**Hand-over after the visit: powered leg suit**

The customer is the technical unit of a regional rescue service. Its crews carry gear up stairs and slopes that no vehicle reaches, and they tire in the legs first. The unit wants a powered leg suit, worn over work clothes from the back down to the shoes. It needs ten a year and will service them itself.

What they need:

- 30 kg of assistance, as push added to the legs at each step. Up to 30 kg hung on the frame at belt height should also reach the ground without loading the wearer's legs.
- The suit follows the wearer's own steps, with no hand control.
- Thighs swing at up to 320 degrees a second, from 25 degrees behind the trunk to 80 ahead. Knees bend 100 degrees. Each leg spreads 20 degrees out and 10 in, and turns 12 each way.
- Wearers weigh up to 65 kg, with the hip joint 860 to 930 mm above the floor. All take a 24.5 cm work shoe.
- At most 17 kg with battery and shoes.
- For stairwells, at most 660 mm wide with the legs straight, and nothing more than 160 mm behind the wearer's back.
- It runs on their slide-on tool packs: 28.8 V, 5 Ah, 80 x 120 x 50 mm, 1.05 kg. One pack should last three hours at 48 W on average, and change without tools.
- A stop that either hand can reach. With the power off, the wearer must still be able to walk out.
- Finger gaps at powered joints to ISO 13854.
- Rain and dust.

The maker is a prototype machine shop. Ten suits a year justify no dies or injection tools, and two fitters do all the assembly.

## Design

**What a step asks of the hip**

Thirty kilograms is 294 N, or 147 N on each thigh. A cuff 304 mm below the hip axis turns that into 147 x 0.304 = 45 N m. A load centred on the waist block's front face acts 112 mm behind the hip axis, so it asks 294 x 0.112 = 33 N m of the standing hip. I size the standing leg for 375 N: the waist load, the backpack and the other leg.

**Power at the hips, none at the knees**

Driving the knees too would carry the load on a bent leg. But one motor and reducer of the size needed weigh 1.05 kg, so two more sets bring a 15.4 kg suit to 17.5 kg before any housing. That breaks the limit, so only the hips are driven.

The knee must then hold by its geometry. With the leg straight, its pivot lies 54 mm behind the line from hip to ankle, and the load presses it on to a padded stop. A pivot on that line would fold as soon as the wearer bent the knee. The load crosses the pivot at about 14 degrees of bend; beyond that the wearer carries it.

A coil spring in the thigh tube helps to straighten the leg. A cord on a 31.8 mm radius squeezes it by 67 mm over 120 degrees. At 5.1 N/mm and 8 mm of preload, this gives 1.3 N m straight and 12 N m fully bent.

**Getting 50 N m into a thin hip**

Each hip has a flat 60 mm motor (0.4 N m, 0.55 at each step), a 15 to 24 tooth belt and a size 17 strain wave reducer. The ratio is 1.6 x 81 = 129.6. At 70 percent efficiency that gives 36 N m, rated at 35, and 50 at peak. At 8,000 rpm the joint turns at 370 degrees a second.

A motor in line with the same reducer saves the belt, but gives only 0.55 x 81 x 0.7 = 31 N m at peak. The belt also lets the motor lie behind the axis, beside the reducer.

The sideways hinge is free, so the ground force passes through its axis. The reducer's bearing lies 164 mm off that line and is tilted by 375 x 0.164 = 62 N m; it bears 124. Motor and reducer share one 7075 plate, 11 mm thick, which takes nearly the same twist. There is no brake, so the leg can swing with the power off.

**Two free hinges behind the hip**

Spread and turn each get a plain hinge: a 12 mm stainless pin in bought PTFE-lined bushes, with dowels in curved slots as stops. One ball joint would replace both, but it would also let the hip unit pitch, and the drive would have nothing to push against.

**Legs that change length**

Thigh and shank each slide by 50 mm, and a quick-release collar squeezes the slit outer tube on to the inner one. At full length 62 mm of inner tube stays inside. A dog-point screw in a slot keys the two and ends the travel.

At full length the inner thigh tube is bent sideways by 55 N m where it leaves the outer one. Its section modulus is 363 mm³, so it sees 152 MPa at each step. 6061 endures about 97 MPa and 7075 about 159, which anodising lowers, and a broken tube drops the wearer. So the inner tubes are 42CrMo4, hardened and tempered, which endures about 450, and zinc-plated against rust. The thicker outer tubes are 6061 for now, which also lets the shank's lower end be bent in toward the heel.

The knee's core and tongue end in spigots inside these tubes. Their notched roots would leave 7075 no margin, so both are 42CrMo4 too.

**Reading the wearer at the sole**

Joint angles show a step only once it has begun; force under the foot shows it sooner. Upper, insole and a 6.35 mm foot plate ride on one six-axis sensor. The suit's own load goes round it, through a ball joint beside the heel into a tray in the sole.

The sensor sits 90 mm ahead of the heel's middle. With a bent knee everything passes through the wearer's foot: 1.2 x (65 + 15.4 + 30) x 9.81 = 1,300 N. Under the heel's middle that makes 117 N m, and the sensor bears 120. A strike on the rear edge, 123 mm from the sensor, would pass that from 975 N, and a push on the tip of the toe, 129 mm away, from 930 N.

So two stops milled on the tray's rim, under heel and toe, catch the foot plate after 0.5 mm. A step on the heel's middle would bend the plate by 1.2 mm at the stop, where it gives 1.68 mm for each kilonewton. The stop therefore takes 0.7 / 1.68 = 0.416 kN, and leaves the sensor 117 - 416 x 0.116 = 69 N m. Any give in the sensor itself only brings the stop in sooner.

**Back, battery and wires**

Two square bars rise from a milled waist block and carry two sheet trays. The lower one holds the power and drive boards, the upper one the controller. The pack slides on below them, close to the hips.

A stroke at rated torque and full speed takes about 318 W at the motor's shaft. That is 11 A plus the motor's losses, behind a 15 A fuse. Braking energy that a full pack refuses goes into a 15 ohm resistor. The stop on the belt's left front opens both drives' switches and cuts their gate supply.

Motor wires and a screened signal cable run along each arm into the hip. A line of thin cables runs down each leg, with slack at both length adjusters and the knee. Motors and shoes part at plugs.

**Ten suits without costly tooling**

- Hinge and drive parts are milled or turned; the thigh levers and knee spigots, which bend at each step, get blended roots.
- Trays and small plates are laser-cut from one sheet thickness, 2.28 mm.
- Covers and guards are printed; the large covers have 3 mm walls and brass inserts for their screws.
- The urethane stop pads are pressed in simple two-plate moulds.
- Motors, reducers, bearings, buckles, force sensors, shoe soles and uppers are bought.

**Building and servicing**

Arms go on the waist block first, then spine, trays and harness. Hip drives, knees, calves and shoes are built on the bench and joined down the leg. Boards, looms and covers follow, and the battery comes last. Each knee core is reamed together with its two cheeks, so those three stay a set. Before a foot plate goes on, a straight edge laid on the sole sensor shows the 0.5 mm over the stops.

**Check against the brief**

- Assistance of 30 kg at each step: met on the standing leg; 45 N m needed, 50 at peak. A raised leg also has its own weight to lift, with only 5 N m to spare: missed with the thigh level, where 1.2 kg at the knee uses that up, and knee, shank and shoe weigh more. It needs a stronger drive. Without pause the drives give 35 N m, or 230 N.
- Waist load of 30 kg: missed. Load and battery together use all 35 N m, and that only with the load's centre level with the block's front face; hung behind the block it asks 45 N m or more. The harness takes the rest of the backpack. On one leg the free sideways hinge, 57 mm off centre, also leaves 294 x 0.057 = 17 N m of tilt to the wearer. Past 14 degrees of knee the load passes through the wearer. A hanger on the block must reach round the wearer and carry the load in two halves, with its centre ahead of the block's front face. Whether it clears the hip covers, which rise to belt height as a leg spreads, and stays within 660 mm is still to be checked. The rest would take more drives: will the unit accept it, or a suit over 17 kg?
- Following the wearer: to be tested, also with the foot plate on its stops, where part of the step goes past the sensor.
- Swing speed: met at the motor's 28 V, 365 degrees a second at rated torque. The 320 asked take 6,900 rpm, or about 24 V; a nearly empty pack gives less, so the motor needs a faster winding.
- Hip range: met, 29 degrees back and 91 ahead at the wearer's thigh. Knee: met, 120. Spread: met, 25 out and 12 in. Turn: met, 15 each way.
- Hip height: met, about 847 to 946 mm. Shoe: met, 24.5 cm.
- Wearer's weight: met by the sums for a walking step, 69 N m on the heel's middle and at most 1,300 x 0.068 = 88 N m, 68 mm from the sensor, against 120. A landing on stairs at 1.6 times the weight is 1.6 x 110.4 x 9.81 = 1,733 N. It is worst about 63 mm from the sensor, where the plate only just reaches a stop, and makes 110 N m there. A harder landing can still pass the sensor's rating, and would take a smaller gap or a stronger sensor; to be tested, with the wear of the stops.
- Mass: about 15.4 kg, which leaves 1.6 for the load hanger; to be confirmed on the scale.
- Width: met without the load hanger, 594 mm over the flared hip covers. Depth: met, 141 mm from lumbar pad to battery.
- Three hours: 144 Wh / 48 W is exactly three, on a new pack with no reserve; to be tested. An aged one falls short: can crews carry a spare? Pack change without tools: met, by a sprung latch. The dock's rails must still be matched to one of their packs.
- Stop in reach of either hand: met, 94 mm left of the belt buckle. Walking with the power off: nothing locks, but the drag of the reducers is to be tested.
- ISO 13854: met at the cover's slot, 26 mm against 25. A ring on the lever and a guard shut the gaps at the stops and the plate; the rest of the joint is to be tested with a finger probe.
- Rain and dust: to be tested. The lower cover's top is sealed, but the free hip hinges and the loom openings under the covers have no seals, and need them.
- Fatigue of the inner tubes: met, 152 MPa, or 304 if the collar's edge doubles it, against about 450. Outer thigh tubes: not shown; 63 N m over 787 mm³ at the lever's socket gives 80 MPa against about 97, before anodising, pin holes and the cuff's push. They need thicker walls or steel. Fatigue of the foot plate at the sensor's rear edge: without the stops a step on the heel's middle would give 1,300 N x 57.5 mm over 506 mm³, or 148 MPa, against about 159. With them the worst step falls 35 mm behind that edge and gives 90 MPa; to be tested, as it hangs on the stops' gap. The countersunk hole just inside the edge can double that, so the rear screw must move, or the plate thicken and the stops' gap shrink with it.
- No dies or injection tools: met.
- Service by the unit, assembly by two fitters: to be shown on the first suit; knee cheeks and bushes need a press.

The model that follows still lacks the load hanger. I hold back its release until it has one, the changes above are made and the unit has answered.

design.py (build123d, millimetres) builds the pieces and their assembly, and ends with product, the parts list, where each made piece names the folder of its shop programs. Part 1 of 4:

FILE: design.py
from functools import cache
from math import acos, asin, atan2, copysign, cos, degrees, hypot, pi, radians, sin, sqrt, tan

from build123d import *


# Each link has x forward, y to the wearer's left and z up. Sizes are those of the left leg.

BACK_AT = (-121, -108)
BACK_YAW, BACK_PITCH, BACK_ROLL = 11, -6, -4
POSE = {"roll": (1, -10), "yaw": (-4, -3), "hip": (-8, 52), "knee": (0, 64), "heading": (18, -8)}

# ---- Axes
ROLL_Y, ARM_L, ARM_DROP = 57, 111, 20
HIP_X, HIP_Y = 121, 82
THIGH_L, THIGH_SETBACK, KNEE_SETBACK = 412, 49, 36
SHANK_L, SHANK_AHEAD = 453, 20
ROLL_RANGE, YAW_RANGE, HIP_RANGE, KNEE_RANGE = (-12, 25), (-15, 15), (-25, 95), (0, 120)  # the wearer's thigh trails the tube by 4.3 degrees: 29 back, 91 forward
ANKLE_PITCH, ANKLE_TILT = 28, 18
ASSIST_KG, STANCE_LOAD = 30, 375  # N on one leg: the assistance, the backpack and the other leg

# ---- Threads, screw heads (diameter, height, key) and stock
PITCH = {2: 0.4, 2.5: 0.45, 3: 0.5, 4: 0.7, 5: 0.8, 6: 1, 8: 1.25}
CLEAR = {2: 2.2, 2.5: 2.7, 3: 3.4, 4: 4.5, 5: 5.5, 6: 6.6}
HEADS = {"ISO4762": {2: (3.8, 2, 1.5), 3: (5.5, 3, 2.5), 4: (7, 4, 3), 5: (8.5, 5, 4), 6: (10, 6, 5)},
         "ISO7380": {2.5: (4.7, 1.4, 1.5), 3: (5.7, 1.65, 2), 4: (7.6, 2.2, 2.5), 5: (9.5, 2.75, 3), 6: (10.5, 3.3, 4)},
         "ISO10642": {3: (6.72, 1.86, 2), 4: (8.96, 2.48, 2.5), 5: (11.2, 3.1, 3), 6: (13.44, 3.72, 4)}}
SHEET, SHEET_R, SHEET_K = 2.28, 2.5, 0.43
WALL, BOSS_D, INSERT_D, INSERT_L = 3, 9, 4, 6  # printed covers
LEAD_IN, PRESS, PRESS_BAND, DOWEL_GRIP, SLIP = 0.4, 0.03, 0.013, 0.02, 0.02
ROOT_R = 2.286  # a stock bull-nose cutter blends the roots that bend at each step
# Every screw and stud in a metal thread is set with medium threadlocker

# ---- Waist block and spine
BLOCK_X, BLOCK_HALF, BLOCK_Z = (-32, 9), 36, (-20, 100)
EAR_HALF, EAR_R = 9, 20
SPINE_X, SPINE_Y, SPINE_Z, SPINE_SIDE = -4, 24, (50, 462), 15.875
SPINE_BOLT_Z, PLATE_SCREW_Z = (60, 90), (130, 312, 368, 454)
CHANNEL_HALF, CHANNEL_Z = 21, (-16, 45)  # cable room in the block
DOCK_SCREWS = [(y, z) for y in (-28.5, 28.5) for z in (-10, 34)]
SWITCH_X, SWITCH_D = -19, 12  # power switch under the block
PLATE_FACE = SPINE_X + SHEET

# ---- Battery and dock
BATTERY_X, BATTERY_HALF, BATTERY_Z = (-106, -56), 40, (-26, 94)
DOCK_HALF, DOCK_Z = 37, (-22, 92)
DOCK_LIP, DOCK_LIP_X = (12, 62), -48.5
RAIL_NECK, RAIL_HEAD = (15, 3), (19, 7)  # half width and height of the T-rails
RAIL_Z, RAIL_PLAY, BATTERY_LIFT = [(-8, 12), (63, 78)], 0.35, 24
TERMINAL_HALF, TERMINAL_Z, BLADE_Y, LATCH_Z, LATCH_DEPTH = 13, (12, 22), 8, 86, 3

# ---- Backpack
LOWER_Z, LOWER_HALF = (103, 318), (63, 67)
LOWER_ROWS = [(0, -54, 15), (0.5, -64, 13), (1, -68, 8)]  # share of the height, rear face, width of the facet
UPPER_Z, UPPER_HALF, UPPER_REAR = (356, 498), 63, -80
COVER_R = 10
LOWER_BOSSES = [(y, z) for y in (-55, 55) for z in (111, 310)]
UPPER_BOSSES = [(y, z) for y in (-55, 55) for z in (364, 490)]
SIDE_RAIL_X, SIDE_RAIL_Y, SIDE_RAIL_Z, SIDE_RAIL_D, LUG_W = -36, 72, (372, 473), 7.938, 16
HEAD_D, HEAD_T, HEAD_Z, HEAD_SCREWS = 58, 14, 492, [(-12, -14), (12, -14)]
TOP_STRIP, TOP_STRIP_X = (22, 84), -16
NOTCH_X, LEAD_NOTCH_X, LOOM_NOTCH_HALF, SEAL_T, SEAL_SQUEEZE = -24, -40, 47.5, 4, 1.5  # openings for spine and looms
RESISTOR_Z, RESISTOR_FOOT, RESISTOR_HOLES = 150, 2.5, [(-10.7, -19.85), (10.7, 19.85)]  # aluminium-housed 50 W brake resistor
CUT_OUT, CUT_OUT_LUG = (6.4, 22, 5), 1.5  # a thermal fuse, held on the resistor's lower foot by its screw: width, reach and height
CLINCH = {3: (4.2, 6.3, 1.5), 4: (5.4, 7.9, 2)}  # self-clinching nuts: shank, body, height
STANDOFF_L, STANDOFF_D, BOARD_T = 24, 4.2, 1.6
BOARD_X = PLATE_FACE - STANDOFF_L
# Boards: size, mounting holes, and the middle of each copy as (y, z)
POWER_BOARD, POWER_HOLES, POWER_AT = (108, 62), [(x, y) for x in (-50, 50) for y in (-27, 27)], [(0, 152)]
POWER_LEADS = [(x - dx, 18.5) for x in (-37.2, 32.8) for dx in (0, 7.8)]  # where the drives' supply wires are soldered in
DRIVE_BOARD, DRIVE_HOLES, DRIVE_AT = (58, 86), [(x, y) for x in (-25, 25) for y in (-39, 39)], [(31, 258), (-31, 258)]
CONTROL_BOARD, CONTROL_HOLES, CONTROL_AT = (96, 84), [(x, y) for x in (-43.5, 43.5) for y in (-37.5, 37.5)], [(0, 438)]
COMPUTER, COMPUTER_Y, COMPUTER_LIFT = (65, 30), 20, 11  # Raspberry Pi Zero outline and holes
COMPUTER_HOLES = [(x, y) for x in (-29, 29) for y in (-11.5, 11.5)]
BUS_SOCKET_X, HIP_SOCKET_X = 14, (-8.6, 11)
LOOM_D, LOOM_Y, LOOM_TIE_Z, LEG_CABLE_D, BUS_AT, BUS_D = 8.8, 42, (140, 262), 3.2, (-12, -12.5), 7
ARM_TIE_AT, STOP_TIE_AT, TIE_MOUNT = (4, 52), (-20, 92), (10, 3.6)
FEEDBACK_D, STOP_CABLE_D, STOP_CABLE_Z = 5.4, 3.9, 80
# What each plug carries, from pin 1 on
PHASES, SWITCH_LINES, STOP_LINES, BRAKE_LINES = ["U", "V", "W"], ["KEY", "ON"], ["PULL", "PULL_LOW", "VSW", "SAFE"], ["BRAKE", "DUMP"]
SUPPLY_LINES, BUS_LINES = ["+5V", "GND", "VSW", "GND", "SAFE", "ENABLE"], ["VSW", "GND", "SAFE", "CAN_H", "CAN_L"]
SHANK_LINES = ["+5V", "GND", "SOLE_A", "SOLE_B"]
THIGH_LINES = SHANK_LINES + ["KNEE"]
MOTOR_LINES = ["+5V", "GND", "HALL_1", "HALL_2", "HALL_3", "ENC_A", "ENC_B", "TEMP"]
HIP_LINES = MOTOR_LINES + ["HIP", "KNEE", "SOLE_A", "SOLE_B", "SCREEN"]

# ---- Harness
BELT_Z, BELT_W, BELT_T, BELT_R, BELT_FLAT, BELT_SIDE, BELT_GAP = 82, 50, 2, 100, 100, 22, 15
BELT_FRONT = BLOCK_X[1] + 2 * BELT_R + BELT_SIDE
BELT_SCREWS = [(y, z) for y in (-11, 11) for z in (BELT_Z - 11, BELT_Z + 11)]
BELT_PLATE, PAD_W, PAD_T = (60, 44), 80, 10
LUMBAR_T, BACK_PAD, BACK_PAD_T, BACK_PAD_Z = 20, (60, 60), 25, (10, 417)  # the pads stand 11 proud of hinge caps and spine head
STRAP_W, STRAP_T = 25, 1.5
SHOULDER_START, SHOULDER_TILT, BACK_STRAP_START, BACK_STRAP_TILT = (46, 430), 20, (46, 424), 11
CROSS_STRAP_Z, CROSS_STRAP_HALF = 214, 71
STRAP_CLAMP, STRAP_SCREWS = (20, 27), [(15, -6.5), (15, 6.5)]  # a plate squeezes each strap's end
BAR_R, BUCKLE_GAP, CHEST_STRAP_L = 2, 12, 140  # the bands turn back round the bars of their buckles
STOP_ANGLE, STOP_BOX = 26, (56, 36, 30)  # stop switch on the belt's left front, where either hand finds it
WRAP_Y, WRAP_R, WRAP_SLOPE, STITCH = 102, 6, 18, 0.2  # the back straps turn round the waist; stitches draw the cloth in
TAIL_ANGLE, TAB_ANGLE, TAB_SLANT = 80, 50, 20

# ---- Roll arm and the two free hip hinges
ARM_HALF, ARM_Z, CHEEK_T, ARM_RECESS = 18.5, (-48, 20), 9, 1.5
FORK_END, ARM_WINDOW_Y, POST_Y, POST_D = 24, 50, 81, 22
PIN_D, PIN_PLAY, PIN_GRIP, PIN_CAP_D, PIN_CAP_T = 12, 0.03, 0.07, 20, 4
ROLL_PIN_HALF = ARM_HALF + 0.3  # the roll pin is fast in the block's ear, and the arm turns on bushes in both its cheeks
PIN_SHORT = 0.1  # the caps draw the fork in so far and seat on the yaw pin
BUSH_D, BUSH_BORE, BUSH_L, BUSH_FLANGE, BUSH_ROOT = 14, 12.05, 9, (20, 1), 1  # PTFE-lined flanged bush, ISO 3547: flange 0.8 to 1.05, root radius 1 at most
BUSH_GAP, BUSH_MOUTH = 1.2, BUSH_D + 2.4  # room for the thickest flange, and the seat's chamfer, which clears its root
STOP_PIN_D, ROLL_STOP_R, YAW_STOP_R = 6, 18, 14
KNUCKLE_R, KNUCKLE_FOOT = 16, 19
KNUCKLE_STEP_Y, KNUCKLE_STEP_Z = 30, 25  # room for the loom and its grommet
KNUCKLE_Z = (ARM_Z[0] + CHEEK_T + BUSH_GAP + ARM_DROP, ARM_Z[1] - CHEEK_T - BUSH_GAP + ARM_DROP)
KNUCKLE_SCREWS, KNUCKLE_DOWELS = [(x, z) for x in (-11, 11) for z in (-11, 11)], [(0, -11), (0, 11)]

# ---- Hip drive: flat motor, HTD 5M belt, size 17 strain wave reducer of the hat type
PLATE_REAR, PLATE_Y, PLATE_HALF = -24, (42, 53), (37.5, 43)  # the standing leg twists the plate between reducer and knuckle
BELT_PITCH, BELT_TEETH, MOTOR_TEETH, INPUT_TEETH, PITCH_LINE, REDUCTION = 5, 49, 15, 24, 0.57, 81  # the circular spline is the output
# 129.6:1 in all, about 70 % efficient: 0.39 and 0.55 N m at the motor, and 7900 rpm. The reducer bears 35 N m on average and 56 at each step
RATED_TORQUE, PEAK_TORQUE, HIP_SPEED = 35, 50, 365
MOTOR_PULLEY_R, INPUT_PULLEY_R = (n * BELT_PITCH / 2 / pi - PITCH_LINE for n in (MOTOR_TEETH, INPUT_TEETH))
BELT_SPAN = (BELT_TEETH - (MOTOR_TEETH + INPUT_TEETH) / 2) * BELT_PITCH / 4
MOTOR_X = HIP_X - BELT_SPAN - sqrt(BELT_SPAN ** 2 - (INPUT_PULLEY_R - MOTOR_PULLEY_R) ** 2 / 2)
MOTOR_D, MOTOR_L, MOTOR_Y, MOTOR_PILOT, MOTOR_PCD, MOTOR_SLIDE = 60, 38, 47, 22, 40, 2
SHAFT_D, SHAFT_FLAT, PULLEY_Y, DRIVE_BELT_Y = 8, 3.5, (23, 39.5), (29.5, 38.5)
REDUCER_D, REDUCER_Y, REDUCER_PCD, REDUCER_BRIM, REDUCER_FLANGE, REDUCER_L = 80, 48.5, 74, 3, 19, 26.5
OUTPUT_D, OUTPUT_PCD, OUTPUT_THREAD, STUD_D = 60, 54, 6, 10
HOUSING_D, HOUSING_Y, HOUSING_FLANGE, HOUSING_NOSE = 48, (31.5, 47.5), 3, 22
INPUT_BEARING = (8, 10.6, 16, 5)  # 688: bore, parting, outside, width
INPUT_SEAT = INPUT_BEARING[2] - 0.01  # N7
HOOD_L, HOOD_ROOF, HOOD_TAB, HOOD_HOLE = 35.5, 3, 30, 13
STOP_PAD, STOP_PAD_R, PAD_KEY = (7.6, 6, 24), 35.8, (4, 1.3)  # width, thickness, length; diameter and depth of its round key
GUARD_Y, GUARD_R, GUARD_SCREWS = 18, 27, [(82, -32), (82, 32)]
CABLE_NOTCH, CABLE_NOTCH_W = (13, 33), 11  # over the knuckle, clear of the rim of the motor's pocket
HIP_BOARD_X, HIP_BOARD_Y, HIP_BOARD_HOLES, SENSOR_BOARD_T = 23, (-14, 18), [(-18, -8), (18, -8)], 1
MAGNET = (6, 2.5)

# ---- Hip cover and thigh lever
HIP_COVER_REAR, HIP_COVER_Y, HIP_COVER_HALF, HIP_COVER_R = -28, (32, 118), 42, 47.5
# The crown of the cover: y, and how far the tail and the brow have drawn in there
HIP_COVER_ROWS = [(70, 0, 0), (80, 1, 0), (90, 4, 0.2), (99, 9, 0.6), (106, 15.5, 1.8), (112, 24, 4.5), (116, 33, 9.5), (118, 43, 16)]
HIP_COVER_SCREWS = [(-19.5, 33), (-19.5, -33), (70, 35)]
CREASE_AT, CREASE_ANGLE, SKIRT_FLARE, NOSE_Z = (10, -42), 8, 16, -7
SKIRT = [(6, 0), (16, -25), (72, -30), (122, -40), (130, 0)]  # along the crease and down the skirt
SKIRT_CAP_AT, SKIRT_CAP = (33, -15.5), (18, 9)
BEZEL, BEZEL_H = [(12, -12), (20, -4), (44, -4), (62, -17), (46, -27), (20, -25)], 1  # a raised rim round the cap
SCOOP, SCOOP_DEPTH = [(30, -36), (74, -18), (84, -26)], 6
FINGER_GAP = 26  # ISO 13854, between the level thigh lever and the cover
# Beside the lever's path no edge stands across it: inboard a guard carries the nose on round the axis, outboard the nose curls in behind the lever's ring
JOWL_AT, JOWL_R, JOWL_END = (HIP_X + 16.5, 4), 31.5, HIP_X + 33
CHIN_ANGLES, CHIN_R, CHIN_GAP, CHIN_SCREW_R, CHIN_SCREW_ANGLES = (-154, -88, -10), 44, 1.5, 35, (-30, -60)
LEVER_HUB_R, LEVER_HALF, LEVER_RAKE, LEVER_T, LEVER_BORE = 31.5, 17, sum(HIP_RANGE) / 2, 11, (6, 3.2)
LEVER_RING, SPOKE_ANGLE, HUB_LIP, HUB_POCKET = (40.5, 42.9), 24, 2, (46, 11)  # the ring shuts fingers out of the stops
LEVER_Y, OUTPUT_Y = 5, REDUCER_Y + REDUCER_L - HIP_Y
LEVER_MIDDLE = HIP_Y + LEVER_Y + LEVER_T / 2
SOCKET_HALF, SOCKET_Z, SOCKET_DEPTH = 16, (-126, -98, -78), 40

# ---- Telescopic tubes, collars and cuffs
OUTER_D, OUTER_WALL, INNER_STOCK, INNER_WALL, INNER_L = 23.812, 2.4, 19.05, 1.7, 236
INNER_BORE = INNER_STOCK - 2 * INNER_WALL
INNER_D, SLIDE_BORE, SLIDE_DEPTH = 19, 19.08, 115  # the inner tube is ground and the outer reamed
TUBE_SLIT, SLIT_RELIEF = (2.2, 23), 4  # width and length
THIGH_COLLAR_Z, SHANK_COLLAR_Z, COLLAR_Z, COLLAR_R, COLLAR_LIP = -248, -198, (-1.5, 14.5), 16, 20
EAR_X, EAR_END, EAR_Y, SLIT, GUIDE_FACE, GUIDE_Z = -21, -27, 9, 3.5, 18, 7
SOCKET_D, CLAMP_PLAY, GUIDE_HOLE, GUIDE_THREAD, GUIDE_DOG = 23.9, 0.04, 6.1, 7, (4, 3)  # the dog fills the slot through the whole wall
SLOT_AT, SLOT_TRAVEL, SLOT_W = 156, 50, 4.1  # length adjustment
SPIGOT_L, SPIGOT_BORE, SPIGOT_SCREW_AT, PLUG_PLAY, CROSS_PIN_D = 38, 15.875, (9, 18), 0.15, 4
FERRULE_D, FERRULE_L, FERRULE_SEAT = 23, 8, 3.5
CLAMP_Z, CLAMP_R, CLAMP_FACE, CLAMP_SCREW_X, CLAMP_THREAD = (-221, -201), 17, 21, 8, 7
CUFF_Z, CUFF_R, CUFF_FLAT, BOW_W, BOW_T, BOW_WRAP, CUFF_STRAP_W, CUFF_PAD = -304, 75, 32, 44, 6.35, 65, 38, (54, 6)
BOW_BLEND, BOW_TIP_R, WING_RIVET = 24, 13, 55
CUFF_TURN = 16  # the clamp turns on the tube to set the cuff fore and aft; here its middle lies on the line from hip to ankle of the straight leg

# ---- Knee: the pivot lies behind the tubes, so the straight leg carries load on its stop
KNEE_R, KNEE_NOSE_X, KNEE_NOSE_R = 33, 34, 25
TONGUE_HALF, KNEE_CHEEK_T, CORE_TOP, SHOULDER_HALF = 8, 8.5, 30, 12
CORE_HALF = TONGUE_HALF + BUSH_GAP
KNEE_CAP_ROWS = [(0, 0), (3.5, 1.2), (7, 5), (9, 14)]  # height, inset
# The tongue's head is a drum, flush with the cheeks, so that no gap opens or shuts as the knee bends; only the slot at its rear is open
DRUM_GAP, CORE_EDGE, TONGUE_END, KNEE_SHAFT_D = 0.8, [(19, -1), (70, -14)], -36, 15
TONGUE_HEEL, HEEL_R = [(-15, 0), (-15, -10), (8, -22)], 5
KNEE_STOP, KNEE_STOP_D, KNEE_PAD, STOP_SLOT_W = (21, 5), 8, (13, 18), 14  # radius and angle of a padded dowel, shut in a curved slot of the drum
KNEE_SCREWS, KNEE_DOWELS, KNEE_CAP_SCREWS = [(40.5, 8), (50, 9)], [(41, 16.5), (52, -3)], [(38, 0), (45, 0)]
KNEE_DOWEL, KNEE_DOWEL_SLIP = (6, 32), 0.03  # only the stop's dowel slips in
TENDON_D, TENDON_GROOVE, TENDON_WAY, TENDON_WAY_X, WAY_END = 1.6, (31, 2.5), 6, 32.6, 5  # root radius and width of the drum's groove; the way through the core
TENDON_PIN, EYE_POCKET, GROOVE_CUTTER, GROOVE_BLEND = (27, -19), (38.5, -19), 32, 8  # the groove dips round the pin of the tendon's eye
TENDON_STUD_L, STUD_OUT = 40, 12
SPRING_D, SPRING_WIRE, SPRING_COILS, SPRING_L, SPRING_FREE, PLUNGER_T = 15, 2.5, 40, 190, 198, 5
KNEE_BOARD_R, KNEE_BOARD_HALF, KNEE_BOARD_HOLE, KNEE_BOARD_TURN, KNEE_CLAMPS = 20.5, 12, 17, 40, (31, -28)

# ---- Ankle and shoe
SHANK_BEND, SHANK_BEND_R, BEND_TO_ANKLE, EYE_L, EYE_D = 35, 48, 70, 27, 27
BALL_BORE, BALL_D, BALL_W, RACE_D, RACE_W, RACE_SEAT = 8, 16, 11, 19, 6, 18.97  # spherical plain bearing GEG8, ISO 12240-1 series G, tilts 21 degrees
ANKLE_Z, ANKLE_OUT, ANKLE_BACK, TOE_OUT = 20, 56, 10, 9
# Upper, insole and foot plate ride on the sensor, and on the tray's stops once the plate has bent by their gap; sole, heel cup and ankle stud lie under it
SOLE_H, SOLE_GAP, FOOT_PLATE_T, UPPER_T, MARGIN_W, DUST_STRIP_W = 28, 4, 6.35, 3, 5, 4
FOOT_PLATE_Z = (SOLE_H + SOLE_GAP, SOLE_H + SOLE_GAP + FOOT_PLATE_T)
FOOT_PLAN = [(0, 33), (140, 44), (190, 29)]  # place and radius of heel, ball and toe
HEEL_BOLTS, HEEL_BOLT_SEAT = (145, -85, -122), 37
CUP_D, CUP_NOSE, CUP_Z, CUP_WALL, CUP_BORE, CUP_FLAT, CUP_LUG = 64, (125, 42), (8, SOLE_H), 4, 46.4, 33, 8
CUP_TOE, CUP_TOE_Z = (191, 25), (16, 19)  # place and radius of the tray's toe, and its floor, which backs the sole's rocker
FOOT_STOP_GAP, HEEL_STOP, TOE_STOP = 0.5, ((24, 28.4), (145, 215)), ((21.5, 23.5), (-50, 50))  # radii and angles of the foot plate's stops on the tray's rim, inside the dust strip
SENSOR_D, SENSOR_H, SENSOR_X, SENSOR_PCD, SENSOR_THREAD, STUD_SCREW = 65, 18, 90, 54, 7, (10, 1)  # midway between heel strike and toe-off
LEAD_ANGLE, LEAD_Z, SLEEVE_AT = 125, 21, 49
# What is stitched on the upper, seen from the side: heel counter, collar panel, two side straps, the eyestay round the laces, and the toe cap
OVERLAYS = [[(-50, 30), (-50, 88), (5, 78), (48, 40), (48, 30)], [(8, 78), (20, 67.5), (64, 96), (58, 104)],
            [(64, 30), (76, 30), (94, 82), (85, 87.5)], [(96, 30), (108, 30), (122, 71), (111, 75.5)],
            [(68, 99), (96, 83), (126, 71), (160, 66.5), (168, 82), (160, 82), (156, 72.5), (128, 77), (100, 89), (74, 104)], [(172, 30), (172, 90), (235, 90), (235, 30)]]
OVERLAY_T, SOLE_SEAM = 0.8, 1  # the seam parts outsole from midsole
# Plan of the shoe at each height, from the middle of the heel: z, heel, toe, half width at the heel and at the ball
SOLE_ROWS = [(0, -33, 220, 34, 46), (9, -37, 225, 38, 50), (20, -39, 227, 40, 52), (SOLE_H, -39, 227, 40, 52)]
UPPER_ROWS = [(FOOT_PLATE_Z[1], -37.5, 224, 38, 49), (50, -40, 221, 39, 48), (64, -39, 206, 39, 44), (74, -38, 165, 38, 38), (88, -36, 122, 37, 33), (106, -35, 88, 37, 31)]

X, Y, Z = Vector(1, 0, 0), Vector(0, 1, 0), Vector(0, 0, 1)
CUT, KEEP = Mode.SUBTRACT, Mode.INTERSECT


# ======== Sketches and features that many pieces use ========

def polar(r, angle, about=(0, 0)):
    return about[0] + r * cos(radians(angle)), about[1] + r * sin(radians(angle))


def bolt_circle(d, count, start=0, about=(0, 0)):
    return [polar(d / 2, start + 360 * k / count, about) for k in range(count)]


def turn(point, angle):
    return polar(hypot(*point), degrees(atan2(point[1], point[0])) + angle)


def at(origin, z_dir=Z, x_dir=None):
    """A place with its own z along z_dir."""
    z_dir = Vector(z_dir).normalized()
    x_dir = Vector(x_dir) if x_dir is not None else Y if abs(z_dir.X) > 0.99 else X - z_dir * z_dir.X
    return Location(Plane(origin, x_dir, z_dir))


def outline(*corners):
    """A polygon; a third number rounds that corner."""
    points = [c[:2] for c in corners]
    if sum(a[0] * b[1] - a[1] * b[0] for a, b in zip(points, points[1:] + points[:1])) < 0:
        points.reverse()
    with BuildSketch() as s:
        Polygon(*points, align=None)
        for u, v, r in (c for c in corners if len(c) == 3 and c[2]):
            fillet(s.vertices().sort_by_distance((u, v, 0))[0], r)
    return s.sketch


def panel(u, v, r=0):
    return outline((u[0], v[0], r), (u[1], v[0], r), (u[1], v[1], r), (u[0], v[1], r))


def about(half, middle=0):
    return middle - half, middle + half


def discs(d, spots=((0, 0),)):
    with BuildSketch() as s:
        with Locations(*spots):
            Circle(d / 2)
    return s.sketch


def hexagon(across_flats):
    with BuildSketch() as s:
        RegularPolygon(across_flats / 2, 6, major_radius=False)
    return s.sketch


def egg(u0, r0, u1, r1, v=0):
    """Two circles on one line, with their tangents."""
    a = degrees(acos((r0 - r1) / (u1 - u0)))
    with BuildSketch() as s:
        with BuildLine():
            first = ThreePointArc(polar(r0, a, (u0, v)), (u0 - r0, v), polar(r0, -a, (u0, v)))
            second = ThreePointArc(polar(r1, -a, (u1, v)), (u1 + r1, v), polar(r1, a, (u1, v)))
            Line(first @ 1, second @ 0)
            Line(second @ 1, first @ 0)
        make_face()
    return s.sketch


def arc_slot(r, angles, width):
    with BuildSketch() as s:
        with BuildLine(mode=Mode.PRIVATE) as path:
            CenterArc((0, 0), r, angles[0], angles[1] - angles[0])
        SlotArc(path.edges()[0], width)
    return s.sketch


def sector(radii, angles, corner=0):
    with BuildSketch() as s:
        with BuildLine():
            inner = CenterArc((0, 0), radii[0], angles[0], angles[1] - angles[0])
            outer = CenterArc((0, 0), radii[1], angles[0], angles[1] - angles[0])
            Line(inner @ 0, outer @ 0)
            Line(inner @ 1, outer @ 1)
        make_face()
        if corner:
            fillet(s.vertices(), corner)
    return s.sketch


def pad(sketch, axis, span, mode=Mode.ADD):
    """Extrudes a sketch along an axis over a span. Its coordinates are (y, z), (x, z) or (x, y)."""
    plane, way = {"x": (Plane.YZ.offset(span[0]), X), "y": (Plane.XZ.offset(-span[0]), Y), "z": (Plane.XY.offset(span[0]), Z)}[axis]
    extrude(plane * sketch, amount=span[1] - span[0], dir=way, mode=mode)


def drill(d, spots, axis, span):
    pad(discs(d, spots), axis, span, CUT)


def tap(d, spots, axis, span):
    """A blind tapped hole, with the tap drill three pitches deeper."""
    drill(d, spots, axis, span)
    drill(round(d - PITCH[d], 1), spots, axis, (span[0], span[1] + (3 if span[1] > span[0] else -3) * PITCH[d]))


def spot(axis, uv, level):
    return {"x": (level, *uv), "y": (uv[0], level, uv[1]), "z": (*uv, level)}[axis]


def sink(d, hole, spots, axis, level, inward):
    """A 90 degree countersink or lead-in, d across, on a face at that level."""
    with Locations(*[at(spot(axis, uv, level), {"x": X, "y": Y, "z": Z}[axis] * inward) for uv in spots]):
        Cone(d / 2, hole / 2 - 0.1, (d - hole) / 2 + 0.1, align=(Align.CENTER, Align.CENTER, Align.MIN), mode=CUT)


def lead_in(d, spots, axis, level, inward):
    sink(d + 2 * LEAD_IN, d, spots, axis, level, inward)


def rod(place, d, span, mode=Mode.ADD):
    with Locations(place * Pos(0, 0, sum(span) / 2)):
        Cylinder(d / 2, abs(span[1] - span[0]), mode=mode)


def lathe(*profile, mode=Mode.ADD):
    """Revolves a profile of (radius, z) about z."""
    revolve(Plane.XZ * outline(*profile), Axis.Z, mode=mode)


def make_ring(bore, d, span):
    with BuildPart() as p:
        lathe((bore / 2, span[0]), (d / 2, span[0]), (d / 2, span[1]), (bore / 2, span[1]))
    return p.part


def other_hand(piece):
    with BuildPart() as p:
        add(piece)
        mirror(about=Plane.XZ, mode=Mode.REPLACE)
    return p.part


def strip_steps(moves, thickness, place=Location()):
    """Walks a strip along x: ("feed", length), ("bend", angle, inner radius) toward z, ("swerve", angle, radius) toward y.
    Gives each move with the place where it starts and the axis that it turns about, and lastly the end."""
    for kind, size, *radius in moves:
        if kind == "feed":
            yield kind, size, place, None
            place = place * Pos(size, 0, 0)
            continue
        way = 1 if size > 0 else -1
        if kind == "bend":
            centre, axis = Z * (radius[0] + thickness if size > 0 else -radius[0]), Y * -way
        else:
            centre, axis = Y * (way * radius[0]), Z * way
        yield kind, abs(size), place, Axis(centre, axis).located(place)
        place = place * Pos(centre) * Location((0, 0, 0), tuple(axis), abs(size)) * Pos(-centre)
    yield "end", 0, place, None


def strip(moves, width, thickness, place=Location()):
    section = Plane.YZ * panel(about(width / 2), (0, thickness)).face()
    for kind, size, start, axis in strip_steps(moves, thickness, place):
        if kind == "feed":
            extrude(start * section, amount=size, dir=start.x_axis.direction)
        elif axis:
            revolve(start * section, axis, size)


def on_strip(moves, thickness, move, along=0, side=0):
    """The place so far along a move, measured in the strip's middle layer."""
    (kind, _, start, _), step = list(strip_steps(moves, thickness))[move], moves[move]
    if kind == "bend":
        return list(strip_steps([(kind, copysign(degrees(along / (step[2] + thickness / 2)), step[1]), step[2])], thickness, start))[-1][2] * Pos(0, side)
    return start * Pos(along, side)


def make_strip(moves, width, thickness, holes=(), d=4):
    """holes: the number of a move, and the places along and across it."""
    with BuildPart() as p:
        strip(moves, width, thickness)
        for hole in holes:
            rod(on_strip(moves, thickness, *hole), d, (-0.5, thickness + 0.5), CUT)
    return p.part


# ======== Standard parts ========

@cache
def make_screw(standard, d, length):
    head, high, key = HEADS[standard][d]
    tip = [(0, -length), (0.38 * d, -length), (d / 2, 0.12 * d - length)]
    top = 0 if standard == "ISO10642" else high
    with BuildPart() as p:
        if standard == "ISO4762":
            lathe(*tip, (d / 2, 0), (head / 2, 0), (head / 2, 0.9 * high), (0.45 * head, high), (0, high))
        elif standard == "ISO7380":
            lathe(*tip, (d / 2, 0), (head / 2, 0), (head / 2, 0.15 * high), (0.45 * head, 0.4 * high), (0.22 * head, high), (0, high))
        else:
            lathe(*tip, (d / 2, -high), (head / 2, 0), (0, 0))
        pad(hexagon(key), "z", (top, top - 0.55 * high), CUT)
    return p.part


def make_set_screw():
    with BuildPart() as p:
        lathe((0, -6), (1.15, -6), (1.5, -5.64), (1.5, 0), (0, 0))
        pad(hexagon(1.5), "z", (0, -2.3), CUT)
    return p.part


def make_guide_screw():
    (dog, long), end = GUIDE_DOG, -GUIDE_THREAD
    with BuildPart() as p:
        lathe((0, end - long), (dog / 2, end - long), (dog / 2, end), (2.4, end), (3, end + 0.6), (3, 0), (4, 0), (4, 3.1, 0.8), (0, 3.1))
        pad(panel(about(5), about(0.5)), "z", (1.5, 4), CUT)
    return p.part


def make_clinch_nut(d):
    shank, body, high = CLINCH[d]
    with BuildPart() as p:
        lathe((d / 2, -0.9), (shank / 2, -0.9), (shank / 2, 0), (body / 2, 0), (body / 2, high), (d / 2, high))
    return p.part


def make_tendon_nut():
    with BuildPart() as p:
        pad(hexagon(7), "z", (0, 3.2))
        lathe((0, 3.2), (3.3, 3.2), (2.8, 5), (0, 5))
        drill(4, [(0, 0)], "z", (0, 5))
    return p.part


def make_lock_nut():
    with BuildPart() as p:
        pad(hexagon(8), "z", (0, 4.7))
        lathe((0, 4.7), (3.75, 4.7), (3.2, 6.2), (0, 6.2))
        drill(5, [(0, 0)], "z", (0, 6.2))
    return p.part


def make_magnet():
    """Magnetised across its diameter."""
    with BuildPart() as p:
        pad(discs(MAGNET[0]), "z", (0, MAGNET[1]))
        chamfer(p.edges().filter_by(GeomType.CIRCLE), 0.2)
    return p.part


def make_dowel(d, length):
    with BuildPart() as p:
        pad(discs(d), "z", (0, length))
        chamfer(p.edges().filter_by(GeomType.CIRCLE), d / 10)
    return p.part


def make_rivet(plate):
    grip = round(plate + STRAP_T, 1)
    with BuildPart() as p:
        lathe((0, 2.4), (2.4, 2.4, 3), (3.5, 0), (2, 0), (2, -grip), (3.5, -grip), (2.4, -grip - 2.4, 3), (0, -grip - 2.4))
    return p.part


def make_spring_pin(length):
    with BuildPart() as p:
        add(make_ring(2.4, CROSS_PIN_D, about(length / 2)))
        pad(panel((0, CROSS_PIN_D), about(0.2)), "z", about(length / 2), CUT)
    return p.part


def make_inner_ring(bearing):
    return make_ring(bearing[0], bearing[1], (0, bearing[3]))


def make_outer_ring(bearing):
    return make_ring(bearing[1] + 0.1, bearing[2], (0, bearing[3]))


def make_board(u, v, holes, thickness=BOARD_T):
    with BuildPart() as p:
        pad(panel(u, v, 2), "z", (0, thickness))
        drill(3.2, holes, "z", (0, thickness))
    return p.part


# ======== Back frame ========

def board_posts(middles, holes):
    return [(y - u, z + v) for y, z in middles for u, v in holes]


LOWER_POSTS = board_posts(POWER_AT, POWER_HOLES) + board_posts(DRIVE_AT, DRIVE_HOLES)
UPPER_POSTS = board_posts(CONTROL_AT, CONTROL_HOLES)
SPINE_BOLTS = [(y, z) for y in about(SPINE_Y) for z in SPINE_BOLT_Z]
PLATE_SCREWS = [(y, z) for z in PLATE_SCREW_Z for y in about(SPINE_Y)]
SHOULDER = at((PLATE_FACE, *SHOULDER_START), X, Z)
BACK_STRAP = at((PLATE_FACE, *BACK_STRAP_START), X, (0, *polar(1, BACK_STRAP_TILT - 90)))
STRAP_NUTS = [(s * v.Y, v.Z) for s in (1, -1) for v in [(start * Pos(*uv)).position for start in (SHOULDER, BACK_STRAP) for uv in STRAP_SCREWS]]
RESISTOR_NUTS = board_posts([(0, RESISTOR_Z)], RESISTOR_HOLES)
CROSS_RIVETS = [(y, CROSS_STRAP_Z) for y in about(50)]
TIE_HOLES = [(y, z) for middle, z in [(0, LOOM_TIE_Z[1]), *[(y, z) for y in about(LOOM_Y) for z in LOOM_TIE_Z]] for y in about(5, middle)]
SPINE_ROOM = SPINE_Y + SPINE_SIDE / 2 + 0.1
NOTCH_HALF = SPINE_ROOM + 3


def make_waist_block():
    pins = [(y, 0) for y in about(ROLL_Y)]
    with BuildSketch() as ears:
        SlotCenterToCenter(2 * ROLL_Y, 2 * EAR_R)
        add(panel(about(BLOCK_HALF), BLOCK_Z))
        fillet([v for v in ears.vertices() if abs(abs(v.X) - BLOCK_HALF) + abs(v.Y - EAR_R) < 0.01], 5)
    room = [(CHANNEL_HALF, CHANNEL_Z[0], 5), (CHANNEL_HALF, CHANNEL_Z[1], 3), (SPINE_ROOM, CHANNEL_Z[1], 5), (SPINE_ROOM, BLOCK_Z[1] + 1)]
    with BuildPart() as p:
        pad(ears.sketch, "x", about(EAR_HALF))
        pad(panel(about(BLOCK_HALF), BLOCK_Z), "x", BLOCK_X)
        pad(outline(*room, *[(-c[0], *c[1:]) for c in reversed(room)]), "x", (BLOCK_X[0], SPINE_X), CUT)
        for s in (1, -1):
            swing = ROLL_RANGE if s > 0 else (180 - ROLL_RANGE[1], 180 - ROLL_RANGE[0])
            pad(Pos(s * ROLL_Y, 0) * arc_slot(ROLL_STOP_R, swing, STOP_PIN_D + 0.1), "x", about(EAR_HALF), CUT)
        drill(PIN_D - PIN_GRIP, pins, "x", about(EAR_HALF))
        for s in (1, -1):
            lead_in(PIN_D - PIN_GRIP, pins, "x", s * EAR_HALF, -s)
        drill(5, SPINE_BOLTS, "x", (SPINE_X, BLOCK_X[1]))
        drill(4, BELT_SCREWS, "x", (SPINE_X, BLOCK_X[1]))
        tap(4, DOCK_SCREWS, "x", (BLOCK_X[0], BLOCK_X[0] + 10))
        drill(SWITCH_D, [(SWITCH_X, 0)], "z", (BLOCK_Z[0], CHANNEL_Z[0]))
    return p.part


def make_spine_bar():
    with BuildPart() as p:
        pad(panel(about(SPINE_SIDE / 2), about(SPINE_SIDE / 2)), "z", SPINE_Z)
        drill(CLEAR[5], [(0, z) for z in SPINE_BOLT_Z], "x", about(SPINE_SIDE))
        tap(4, [(0, z) for z in PLATE_SCREW_Z], "x", (SPINE_SIDE / 2, SPINE_SIDE / 2 - 10))
    return p.part


LUG = [("bend", 90, SHEET_R), ("feed", SPINE_X - SHEET_R - SIDE_RAIL_X)]
LUG_ROOTS = (SIDE_RAIL_Z[0] + SHEET_R, SIDE_RAIL_Z[1] - SHEET_R)


def lower_plate_web():
    (z0, z1), (w0, w1) = LOWER_Z, LOWER_HALF
    with BuildSketch() as s:
        add(outline((-w0, z0, COVER_R), (w0, z0, COVER_R), (w1, z1, 6), (-w1, z1, 6)))
        for d, spots in ((CLEAR[3], LOWER_BOSSES), (STANDOFF_D, LOWER_POSTS), (CLEAR[4], PLATE_SCREWS[:4]), (4.1, CROSS_RIVETS), (4, TIE_HOLES), (CLINCH[3][0], RESISTOR_NUTS)):
            add(discs(d, spots), mode=CUT)
    return s.sketch


def make_lower_plate():
    with BuildPart() as p:
        pad(lower_plate_web(), "x", (SPINE_X, PLATE_FACE))
    return p.part


def upper_plate_web():
    with BuildSketch() as s:
        add(panel(about(UPPER_HALF), UPPER_Z, COVER_R))
        add(panel(about(SIDE_RAIL_Y + LUG_W / 2), (LUG_ROOTS[0] + 3, LUG_ROOTS[1] - 3)))
        for y in about(SIDE_RAIL_Y):
            add(panel(about(LUG_W / 2, y), LUG_ROOTS))
        for d, spots in ((CLEAR[3], UPPER_BOSSES), (STANDOFF_D, UPPER_POSTS), (CLEAR[4], PLATE_SCREWS[4:]), (CLINCH[4][0], STRAP_NUTS),
                         (CLEAR[4], [(y, HEAD_Z + z) for y, z in HEAD_SCREWS])):
            add(discs(d, spots), mode=CUT)
    return s.sketch


def make_upper_plate():
    rails = [(SIDE_RAIL_X, y) for y in about(SIDE_RAIL_Y)]
    with BuildPart() as p:
        pad(upper_plate_web(), "x", (SPINE_X, PLATE_FACE))
        for root, z, way in zip(LUG_ROOTS, SIDE_RAIL_Z, (-1, 1)):
            for y in about(SIDE_RAIL_Y):
                strip(LUG, LUG_W, SHEET, at((PLATE_FACE, y, root), -X, Z * way))
            pad(discs(LUG_W, rails), "z", (z, z + way * SHEET))
            drill(CLEAR[4], rails, "z", (z, z + way * SHEET))
    return p.part


def make_side_rail():
    length = SIDE_RAIL_Z[1] - SIDE_RAIL_Z[0]
    with BuildPart() as p:
        pad(discs(SIDE_RAIL_D), "z", (0, length))
        chamfer(p.edges().filter_by(GeomType.CIRCLE), LEAD_IN)
        tap(4, [(0, 0)], "z", (0, 10))
        tap(4, [(0, 0)], "z", (length, length - 10))
    return p.part


def make_spine_head():
    with BuildPart() as p:
        lathe((0, 0), (HEAD_D / 2, 0, 1.5), (HEAD_D / 2, HEAD_T, 4), (0, HEAD_T))
        tap(4, HEAD_SCREWS, "z", (0, 10))
    return p.part


def lower_cover_body(inset):
    """Deep and sharp-shouldered at the top; shallow at the bottom, where the facets along its edges widen."""
    (z0, z1), (w0, w1), sections = LOWER_Z, LOWER_HALF, []
    for share, rear, facet in LOWER_ROWS:
        x, w = rear + inset, w0 + share * (w1 - w0) - inset
        half = [(SPINE_X + inset, w), (x + facet - 0.6 * inset, w, 12 - inset), (x, w - facet + 0.6 * inset, 12 - inset)]
        sections.append(Plane.XY.offset(z0 + inset + share * (z1 - z0 - 2 * inset)) * outline(*half, *[(c[0], -c[1], *c[2:]) for c in reversed(half)]))
    with BuildPart() as p:
        loft(sections)
        for end, r in ((0, COVER_R), (-1, 6)):
            fillet([e for e in p.faces().sort_by(Axis.Z)[end].edges() if e.center().X < SPINE_X - 1], r - inset)
    return p.part


def upper_cover_body(inset):
    (z0, z1), rear, front = UPPER_Z, UPPER_REAR + inset, SPINE_X + inset
    with BuildPart() as p:
        pad(outline((front, z0 + inset), (front, z1 - inset), (rear, z1 - inset, 26 - inset), (rear, z0 + inset, 12 - inset)), "y", about(UPPER_HALF - inset))
        fillet([e for e in p.edges() if abs(e.center().Y) > 1 and e.center().X < front - 1], COVER_R - inset)
    return p.part


def make_back_cover(body, bosses, notches):
    with BuildPart() as posts:
        pad(discs(BOSS_D + 3, bosses), "x", (SPINE_X, UPPER_REAR))
        add(body(WALL / 2), mode=KEEP)
    with BuildPart() as p:
        add(body(0))
        add(body(WALL), mode=CUT)
        add(posts.part)
        drill(INSERT_D, bosses, "x", (SPINE_X, SPINE_X - INSERT_L - 2))
        for rear, half, z in notches:
            pad(panel((rear, 5), about(half), 2), "z", about(WALL + 1, z), CUT)
    return p.part


def make_lower_cover():
    low, top = LOWER_Z
    return make_back_cover(lower_cover_body, LOWER_BOSSES, [(LEAD_NOTCH_X, CHANNEL_HALF, low), (NOTCH_X, LOOM_NOTCH_HALF, low), (NOTCH_X, NOTCH_HALF, top)])


def make_upper_cover():
    return make_back_cover(upper_cover_body, UPPER_BOSSES, [(NOTCH_X, SPINE_ROOM + 0.5, UPPER_Z[0])])


def make_spine_seal():
    """Closed-cell foam, which shuts the lower cover's top round the spine bars and the loom."""
    with BuildPart() as p:
        pad(panel((NOTCH_X - SEAL_SQUEEZE, SPINE_X), about(NOTCH_HALF + SEAL_SQUEEZE)), "z", (0, SEAL_T))
        fillet(p.edges().filter_by(Axis.Z).group_by(Axis.X)[0], 2.5)
        for y in about(SPINE_Y):
            pad(panel((SPINE_X - SPINE_SIDE, 0), about(SPINE_SIDE / 2, y)), "z", (0, SEAL_T), CUT)
        pad(Pos(*BUS_AT) * Rot(Z=-90) * egg(0, BUS_D / 2, BUS_D, 1), "z", (0, SEAL_T), CUT)
    return p.part


def make_flat(size, corner, thickness=SHEET):
    with BuildPart() as p:
        pad(panel(about(size[0] / 2), about(size[1] / 2), corner), "z", (0, thickness))
    return p.part


def make_top_strip():
    return make_flat(TOP_STRIP, 8)


def make_dock_lip():
    with BuildPart() as p:
        add(make_flat(DOCK_LIP, 2))
        pad(panel((-DOCK_LIP[0], -2), about(14), 2), "z", (0, SHEET), CUT)
    return p.part


def tee(play):
    (neck, low), (head, high), face = RAIL_NECK, RAIL_HEAD, BATTERY_X[1]
    half = [(face + 1, neck + play), (face - low + play, neck + play), (face - low + play, head + play), (face - high - play, head + play)]
    return outline(*half, *[(x, -y) for x, y in reversed(half)])


def make_battery_dock():
    face, back = BATTERY_X[1], BLOCK_X[0]
    with BuildPart() as p:
        pad(panel(about(DOCK_HALF), DOCK_Z, 6), "x", (face, back))
        chamfer(p.faces().sort_by(Axis.X)[0].edges(), 1.5)
        for span in RAIL_Z:
            pad(tee(0), "z", span)
        pad(panel(about(CHANNEL_HALF), (CHANNEL_Z[0], DOCK_Z[1] - 4), 5), "x", (face + 5, back), CUT)
        pad(panel((back - 9, back + 5), about(CHANNEL_HALF - 5), 3), "z", (CHANNEL_Z[1], DOCK_Z[1]), CUT)  # for the battery lead
        pad(panel(about(TERMINAL_HALF + 0.1), (TERMINAL_Z[0], TERMINAL_Z[1] + 0.2)), "x", (face, back), CUT)
        pad(panel(about(TERMINAL_HALF + 4.2), (TERMINAL_Z[0], TERMINAL_Z[1] + 0.2)), "x", (face, face + 2), CUT)
        pad(panel(about(10), (LATCH_Z - 5, LATCH_Z + RAIL_PLAY)), "x", (face, face + LATCH_DEPTH), CUT)
        drill(CLEAR[4], DOCK_SCREWS, "x", (face, back))
        drill(8, DOCK_SCREWS, "x", (face, back - 8))
        for s in (1, -1):  # seam along each flank
            pad(panel((face + 10, face + 12), (s * (DOCK_HALF - 1), s * (DOCK_HALF + 1))), "z", DOCK_Z, CUT)
    return p.part


def make_battery_terminal():
    face = BATTERY_X[1]
    with BuildPart() as p:
        pad(panel(about(TERMINAL_HALF), TERMINAL_Z), "x", (face - RAIL_HEAD[1], face + 5))
        pad(panel(about(TERMINAL_HALF + 4), TERMINAL_Z), "x", (face, face + 2))
        for y in about(BLADE_Y):
            pad(panel((face - 6.5, face - 1), about(0.4, y)), "z", (TERMINAL_Z[1], TERMINAL_Z[1] + 12))
    return p.part


def make_battery():
    (rear, face), (z0, z1) = BATTERY_X, BATTERY_Z
    with BuildPart() as p:
        pad(outline((face - 0.1, z0), (face - 0.1, z1), (rear + 20, z1, 20), (rear, z1 - 16, 20), (rear, z0, 11)), "y", about(BATTERY_HALF))
        fillet([e for e in p.edges() if abs(e.center().Y) > 1 and e.center().X < face - 1], 9)
        pad(panel(about(16), (z1 - 32, z1 + 5), 3), "x", (rear, rear + 22), CUT)
        pad(outline((rear + 1.5, z1 - 31), (rear + 23, z1 - 31), (rear + 23, z1 - 2), (rear + 16, z1 - 2, 4), (rear + 1.5, z1 - 14, 4)), "y", about(14))  # release button
        pad(panel(about(17), (z0 + 18, z0 + 68), 2), "x", (rear, rear + 0.6), CUT)
        for z in range(z0 + 14, z0 + 75, 20):  # grooves
            pad(panel(about(BATTERY_HALF), (z, z + 2)), "x", (rear, rear + 1), CUT)
        for s in (1, -1):
            pad(outline((rear - 1.5, z1 - 35, 1), (rear + 26, z1 - 35), (rear + 26, z1 + 1.5, 1), (rear + 15, z1 + 1.5, 6), (rear - 1.5, z1 - 13, 6)), "y", (s * 16, s * 20))  # cheeks of the button
            pad(panel((face - 8, face - 7), BATTERY_Z), "y", (s * BATTERY_HALF, s * (BATTERY_HALF - 0.8)), CUT)  # seam of the case
            pad(panel((rear + 18, rear + 36), (z0 + 14, z1 - 16), 3), "y", (s * BATTERY_HALF, s * (BATTERY_HALF - 1)), CUT)
            pad(panel((face - 7, face), about(0.4, s * BLADE_Y)), "z", (TERMINAL_Z[1], TERMINAL_Z[1] + 13), CUT)
        for (low, _), top in zip(RAIL_Z, (TERMINAL_Z[1], RAIL_Z[1][1])):
            pad(tee(RAIL_PLAY), "z", (low, top), CUT)
            pad(panel((face - RAIL_HEAD[1] - RAIL_PLAY, face), about(RAIL_HEAD[0] + RAIL_PLAY)), "z", (low - BATTERY_LIFT - 1, low), CUT)
        pad(outline((face - 0.2, LATCH_Z - 4), (face + 0.75, LATCH_Z), (face - 0.2, LATCH_Z)), "y", about(9))
    return p.part


def make_stop_box():
    """z = 0 lies on the belt and x points down; the clip reaches over the belt's top edge."""
    high, _, deep = STOP_BOX
    with BuildPart() as p:
        add(make_flat(STOP_BOX, 6, deep))
        fillet(p.faces().sort_by(Axis.Z)[-1].edges(), 3)
        pad(outline((-high / 2, 1), (-high / 2, -BELT_T - 2, 2), (16, -BELT_T - 2), (12, -BELT_T), (-BELT_W / 2, -BELT_T), (-BELT_W / 2, 1)), "y", about(8))
    return p.part


def make_stop_button():
    with BuildPart() as p:
        lathe((0, 0), (10, 0), (10, 4), (6, 4), (6, 8), (14.5, 8), (14.5, 15, 4), (0, 16))
    return p.part


def make_brake_resistor():
    with BuildPart() as p:
        pad(outline((-7.3, 0), (7.3, 0), (7.3, 15, 4), (-7.3, 15, 4)), "y", about(25))
        for x, y in RESISTOR_HOLES:
            pad(panel(about(3.8, x), about(5, y)), "z", (0, RESISTOR_FOOT))
        for x in about(7.3):
            for z in (5, 8):  # fins
                pad(panel(about(1.2, x), (z, z + 1.5)), "y", about(25), CUT)
        drill(3.2, RESISTOR_HOLES, "z", (0, RESISTOR_FOOT))
    return p.part


def make_thermal_fuse():
    wide, reach, high = CUT_OUT
    with BuildPart() as p:
        pad(panel(about(wide / 2), (-wide / 2, reach), 1), "z", (0, CUT_OUT_LUG))
        pad(panel(about(wide / 2), (5, reach), 1), "z", (0, high))
        drill(3.2, [(0, 0)], "z", (0, CUT_OUT_LUG))
    return p.part


def make_power_switch():
    with BuildPart() as p:
        lathe((0, -20), (5, -20), (5, -10), (SWITCH_D / 2, -10), (SWITCH_D / 2, 0), (7.5, 0), (6.5, 1.5), (4.5, 1.5), (4.5, 3, 0.8), (0, 3))
    return p.part

def make_tie_mount():
    side, high = TIE_MOUNT
    with BuildPart() as p:
        pad(panel(about(side / 2), about(side / 2), 1), "z", (0, 1.2))
        pad(panel(about(2), about(3.5), 0.5), "z", (0, high))
        pad(panel(about(1.6), (1.2, 2.6)), "x", about(3), CUT)
    return p.part


def make_power_board():
    with BuildPart() as p:
        add(make_board(about(POWER_BOARD[0] / 2), about(POWER_BOARD[1] / 2), POWER_HOLES))
        drill(2.5, POWER_LEADS, "z", (0, BOARD_T))
    return p.part


def make_drive_board():
    return make_board(about(DRIVE_BOARD[0] / 2), about(DRIVE_BOARD[1] / 2), DRIVE_HOLES)


def make_control_board():
    with BuildPart() as p:
        add(make_board(about(CONTROL_BOARD[0] / 2), about(CONTROL_BOARD[1] / 2), CONTROL_HOLES))
        drill(CLEAR[2.5], [(x, y + COMPUTER_Y) for x, y in COMPUTER_HOLES], "z", (0, BOARD_T))
    return p.part


def make_computer():
    with BuildPart() as p:
        pad(panel(about(COMPUTER[0] / 2), about(COMPUTER[1] / 2), 3), "z", (0, 1.4))
        drill(CLEAR[2.5], COMPUTER_HOLES, "z", (0, 1.4))
        for u, v, high in (((-12, 3), (-8, 7), 2.8), ((7, 19), (-5, 7), 3), ((-31, -20), (-5, 7), 2.8), ((-25, -14), (-15, -8), 4.6), ((5, 13), (-15, -10), 4), ((17, 25), (-15, -10), 4)):
            pad(panel(u, v), "z", (1.4, high))  # processor, radio, card holder, sockets
        pad(panel(about(25.4), about(2.5, COMPUTER_HOLES[1][1])), "z", (0, -2.2))  # 40-pin header
    return p.part


def make_spacer():
    with BuildPart() as p:
        pad(hexagon(4.5), "z", (0, COMPUTER_LIFT))
        drill(2.5, [(0, 0)], "z", (0, COMPUTER_LIFT))
    return p.part


# ======== Harness ========

BELT_CORNER = ("bend", 90, BELT_R - BELT_T)
BELT_HALF = [("feed", BELT_FLAT / 2 - BELT_GAP), BELT_CORNER, ("feed", BELT_SIDE), BELT_CORNER]
SHOULDER_RISE, SHOULDER_R, CHEST_R, SHOULDER_S = 74, 18, 110, (40, 50)
SHOULDER_RUN = ((BELT_FRONT + STRAP_T - PLATE_FACE - (SHOULDER_R + STRAP_T) * (1 - cos(radians(SHOULDER_RISE))) - (CHEST_R + STRAP_T) * (1 + cos(radians(SHOULDER_RISE))))
                / sin(radians(SHOULDER_RISE)) - 2 * SHOULDER_S[1] * sin(radians(SHOULDER_S[0])))
WRAP_AT = (PLATE_FACE + STRAP_T + WRAP_R, WRAP_Y)
TO_BELT = (BLOCK_X[1] + BELT_R - WRAP_AT[0], WRAP_AT[1] - BELT_FLAT / 2)
WRAP_ANGLE = degrees(atan2(TO_BELT[1], TO_BELT[0]) + acos((BELT_R - STITCH - WRAP_R) / hypot(*TO_BELT)))
WRAP_L = radians(WRAP_ANGLE) * (WRAP_R + STRAP_T / 2)
CUFF_STRAP_R = CUFF_R - BOW_T - STRAP_T
CUFF_ARC = radians(CUFF_STRAP_R + STRAP_T / 2)  # mm of strap for a degree
CUFF_RIVETS = [(move, along, v) for move, along in ((4, (180 - WING_RIVET) * CUFF_ARC), (6, WING_RIVET * CUFF_ARC)) for v in about(10)]
FOLD, CUFF_END, CUFF_TAIL_R = ("bend", -180, BAR_R), ("feed", CUFF_FLAT / 2 - BUCKLE_GAP), CUFF_STRAP_R + STRAP_T + 2 * BAR_R
STRAP_HOLES = [(0, *uv) for uv in STRAP_SCREWS], 4.1
# Each band: its moves, width, thickness and holes. At a buckle the short end is sewn back, and the long tail is pulled tight.
BANDS = {
    "waist belt": ([("feed", 25), FOLD, *BELT_HALF, ("feed", BELT_FLAT), *BELT_HALF[::-1], FOLD, BELT_HALF[0], ("bend", -80, BELT_R + 2 * BAR_R)], BELT_W, BELT_T,
                   [(6, BELT_FLAT / 2 + y, z - BELT_Z) for y, z in BELT_SCREWS], CLEAR[4]),
    "hip pad": ([("feed", 16), ("bend", 90, BELT_R - BELT_T - PAD_T), ("feed", BELT_SIDE), ("bend", 50, BELT_R - BELT_T - PAD_T)], PAD_W, PAD_T),
    "shoulder strap": ([("feed", 26), ("swerve", -SHOULDER_TILT, 40), ("bend", SHOULDER_RISE, SHOULDER_R), ("swerve", -SHOULDER_S[0], SHOULDER_S[1]), ("swerve", *SHOULDER_S),
                        ("feed", SHOULDER_RUN), ("bend", 180 - SHOULDER_RISE, CHEST_R), ("swerve", 1 - SHOULDER_TILT, 100), ("feed", 120), FOLD, ("feed", 25)], STRAP_W, STRAP_T, *STRAP_HOLES),
    "chest strap": ([("feed", CHEST_STRAP_L), FOLD, ("feed", 95)], STRAP_W, STRAP_T),
    "back strap": ([("feed", 232), ("swerve", WRAP_SLOPE - BACK_STRAP_TILT, 100), ("feed", 58), ("swerve", 37, 30), ("feed", 55)], STRAP_W, STRAP_T, *STRAP_HOLES),
    "cross strap": ([("feed", 2 * CROSS_STRAP_HALF)], STRAP_W, STRAP_T, [(0, CROSS_STRAP_HALF + y, 0) for y, _ in CROSS_RIVETS], 4.1),
    "belt tail": ([("feed", 131), ("bend", 180, 2), ("feed", 16)], 44, 2),
    "belt tab": ([("feed", 62)], 44, 3),
    "cuff strap": ([("bend", -95, CUFF_TAIL_R), CUFF_END, FOLD, CUFF_END, ("bend", 180, CUFF_STRAP_R), ("feed", CUFF_FLAT), ("bend", 180, CUFF_STRAP_R),
                    CUFF_END, FOLD, CUFF_END, ("bend", -16, CUFF_TAIL_R)], CUFF_STRAP_W, STRAP_T, CUFF_RIVETS, 4.1),
    "cuff loop": ([("feed", 28), ("bend", 205, 4), ("feed", 16)], 6, STRAP_T),
    "cuff pad": ([("feed", 10), ("bend", 180, CUFF_STRAP_R - CUFF_PAD[1]), ("feed", CUFF_FLAT), ("bend", 180, CUFF_STRAP_R - CUFF_PAD[1]), ("feed", 10)], *CUFF_PAD),
}


def on_band(name, *where):
    return on_strip(BANDS[name][0], BANDS[name][2], *where)


def make_waist_belt():
    return make_strip(*BANDS["waist belt"])


def make_hip_pad():
    return make_strip(*BANDS["hip pad"])


@cache
def make_left_shoulder_strap():
    return make_strip(*BANDS["shoulder strap"])


def make_right_shoulder_strap():
    return other_hand(make_left_shoulder_strap())


@cache
def make_left_back_strap():
    flat, fold = BACK_STRAP * make_strip(*BANDS["back strap"]), Plane.XZ.offset(-WRAP_Y)
    upper, lower = flat.split(fold, Keep.TOP), flat.split(fold.offset(-WRAP_L), Keep.BOTTOM)
    swing = lambda share: Pos(*WRAP_AT) * Rot(Z=-share * WRAP_ANGLE) * Pos(-WRAP_AT[0], -WRAP_AT[1] - share * WRAP_L)
    slices = [swing(k / 4) * section(flat, fold.offset(-k * WRAP_L / 4)) for k in range(5)]
    with BuildPart() as p:
        add(upper)
        loft(slices)
        add(swing(1) * lower)
    return p.part


def make_right_back_strap():
    return other_hand(make_left_back_strap())


def make_chest_strap():
    return make_strip(*BANDS["chest strap"])


def make_cross_strap():
    return make_strip(*BANDS["cross strap"])


def make_belt_tail():
    return make_strip(*BANDS["belt tail"])


def make_belt_tab():
    return make_strip(*BANDS["belt tab"])


def make_cuff_strap():
    return make_strip(*BANDS["cuff strap"])


def make_cuff_loop():
    return make_strip(*BANDS["cuff loop"])


def make_cuff_pad():
    return make_strip(*BANDS["cuff pad"])


def make_belt_plate():
    spots = [(y, z - BELT_Z) for y, z in BELT_SCREWS]
    with BuildPart() as p:
        pad(panel(about(BELT_PLATE[0] / 2), about(BELT_PLATE[1] / 2), 6), "z", (0, SHEET))
        drill(CLEAR[4], spots, "z", (0, SHEET))
    return p.part


def make_lumbar_pad():
    with BuildPart() as p:
        pad(panel(about(BELT_PLATE[0] / 2 + 2), about(PAD_W / 2), 10), "z", (0, LUMBAR_T))
        drill(15, [(y, z - BELT_Z) for y, z in BELT_SCREWS], "z", (0, LUMBAR_T))
    return p.part


def make_back_pad():
    return make_flat(BACK_PAD, 10, BACK_PAD_T)
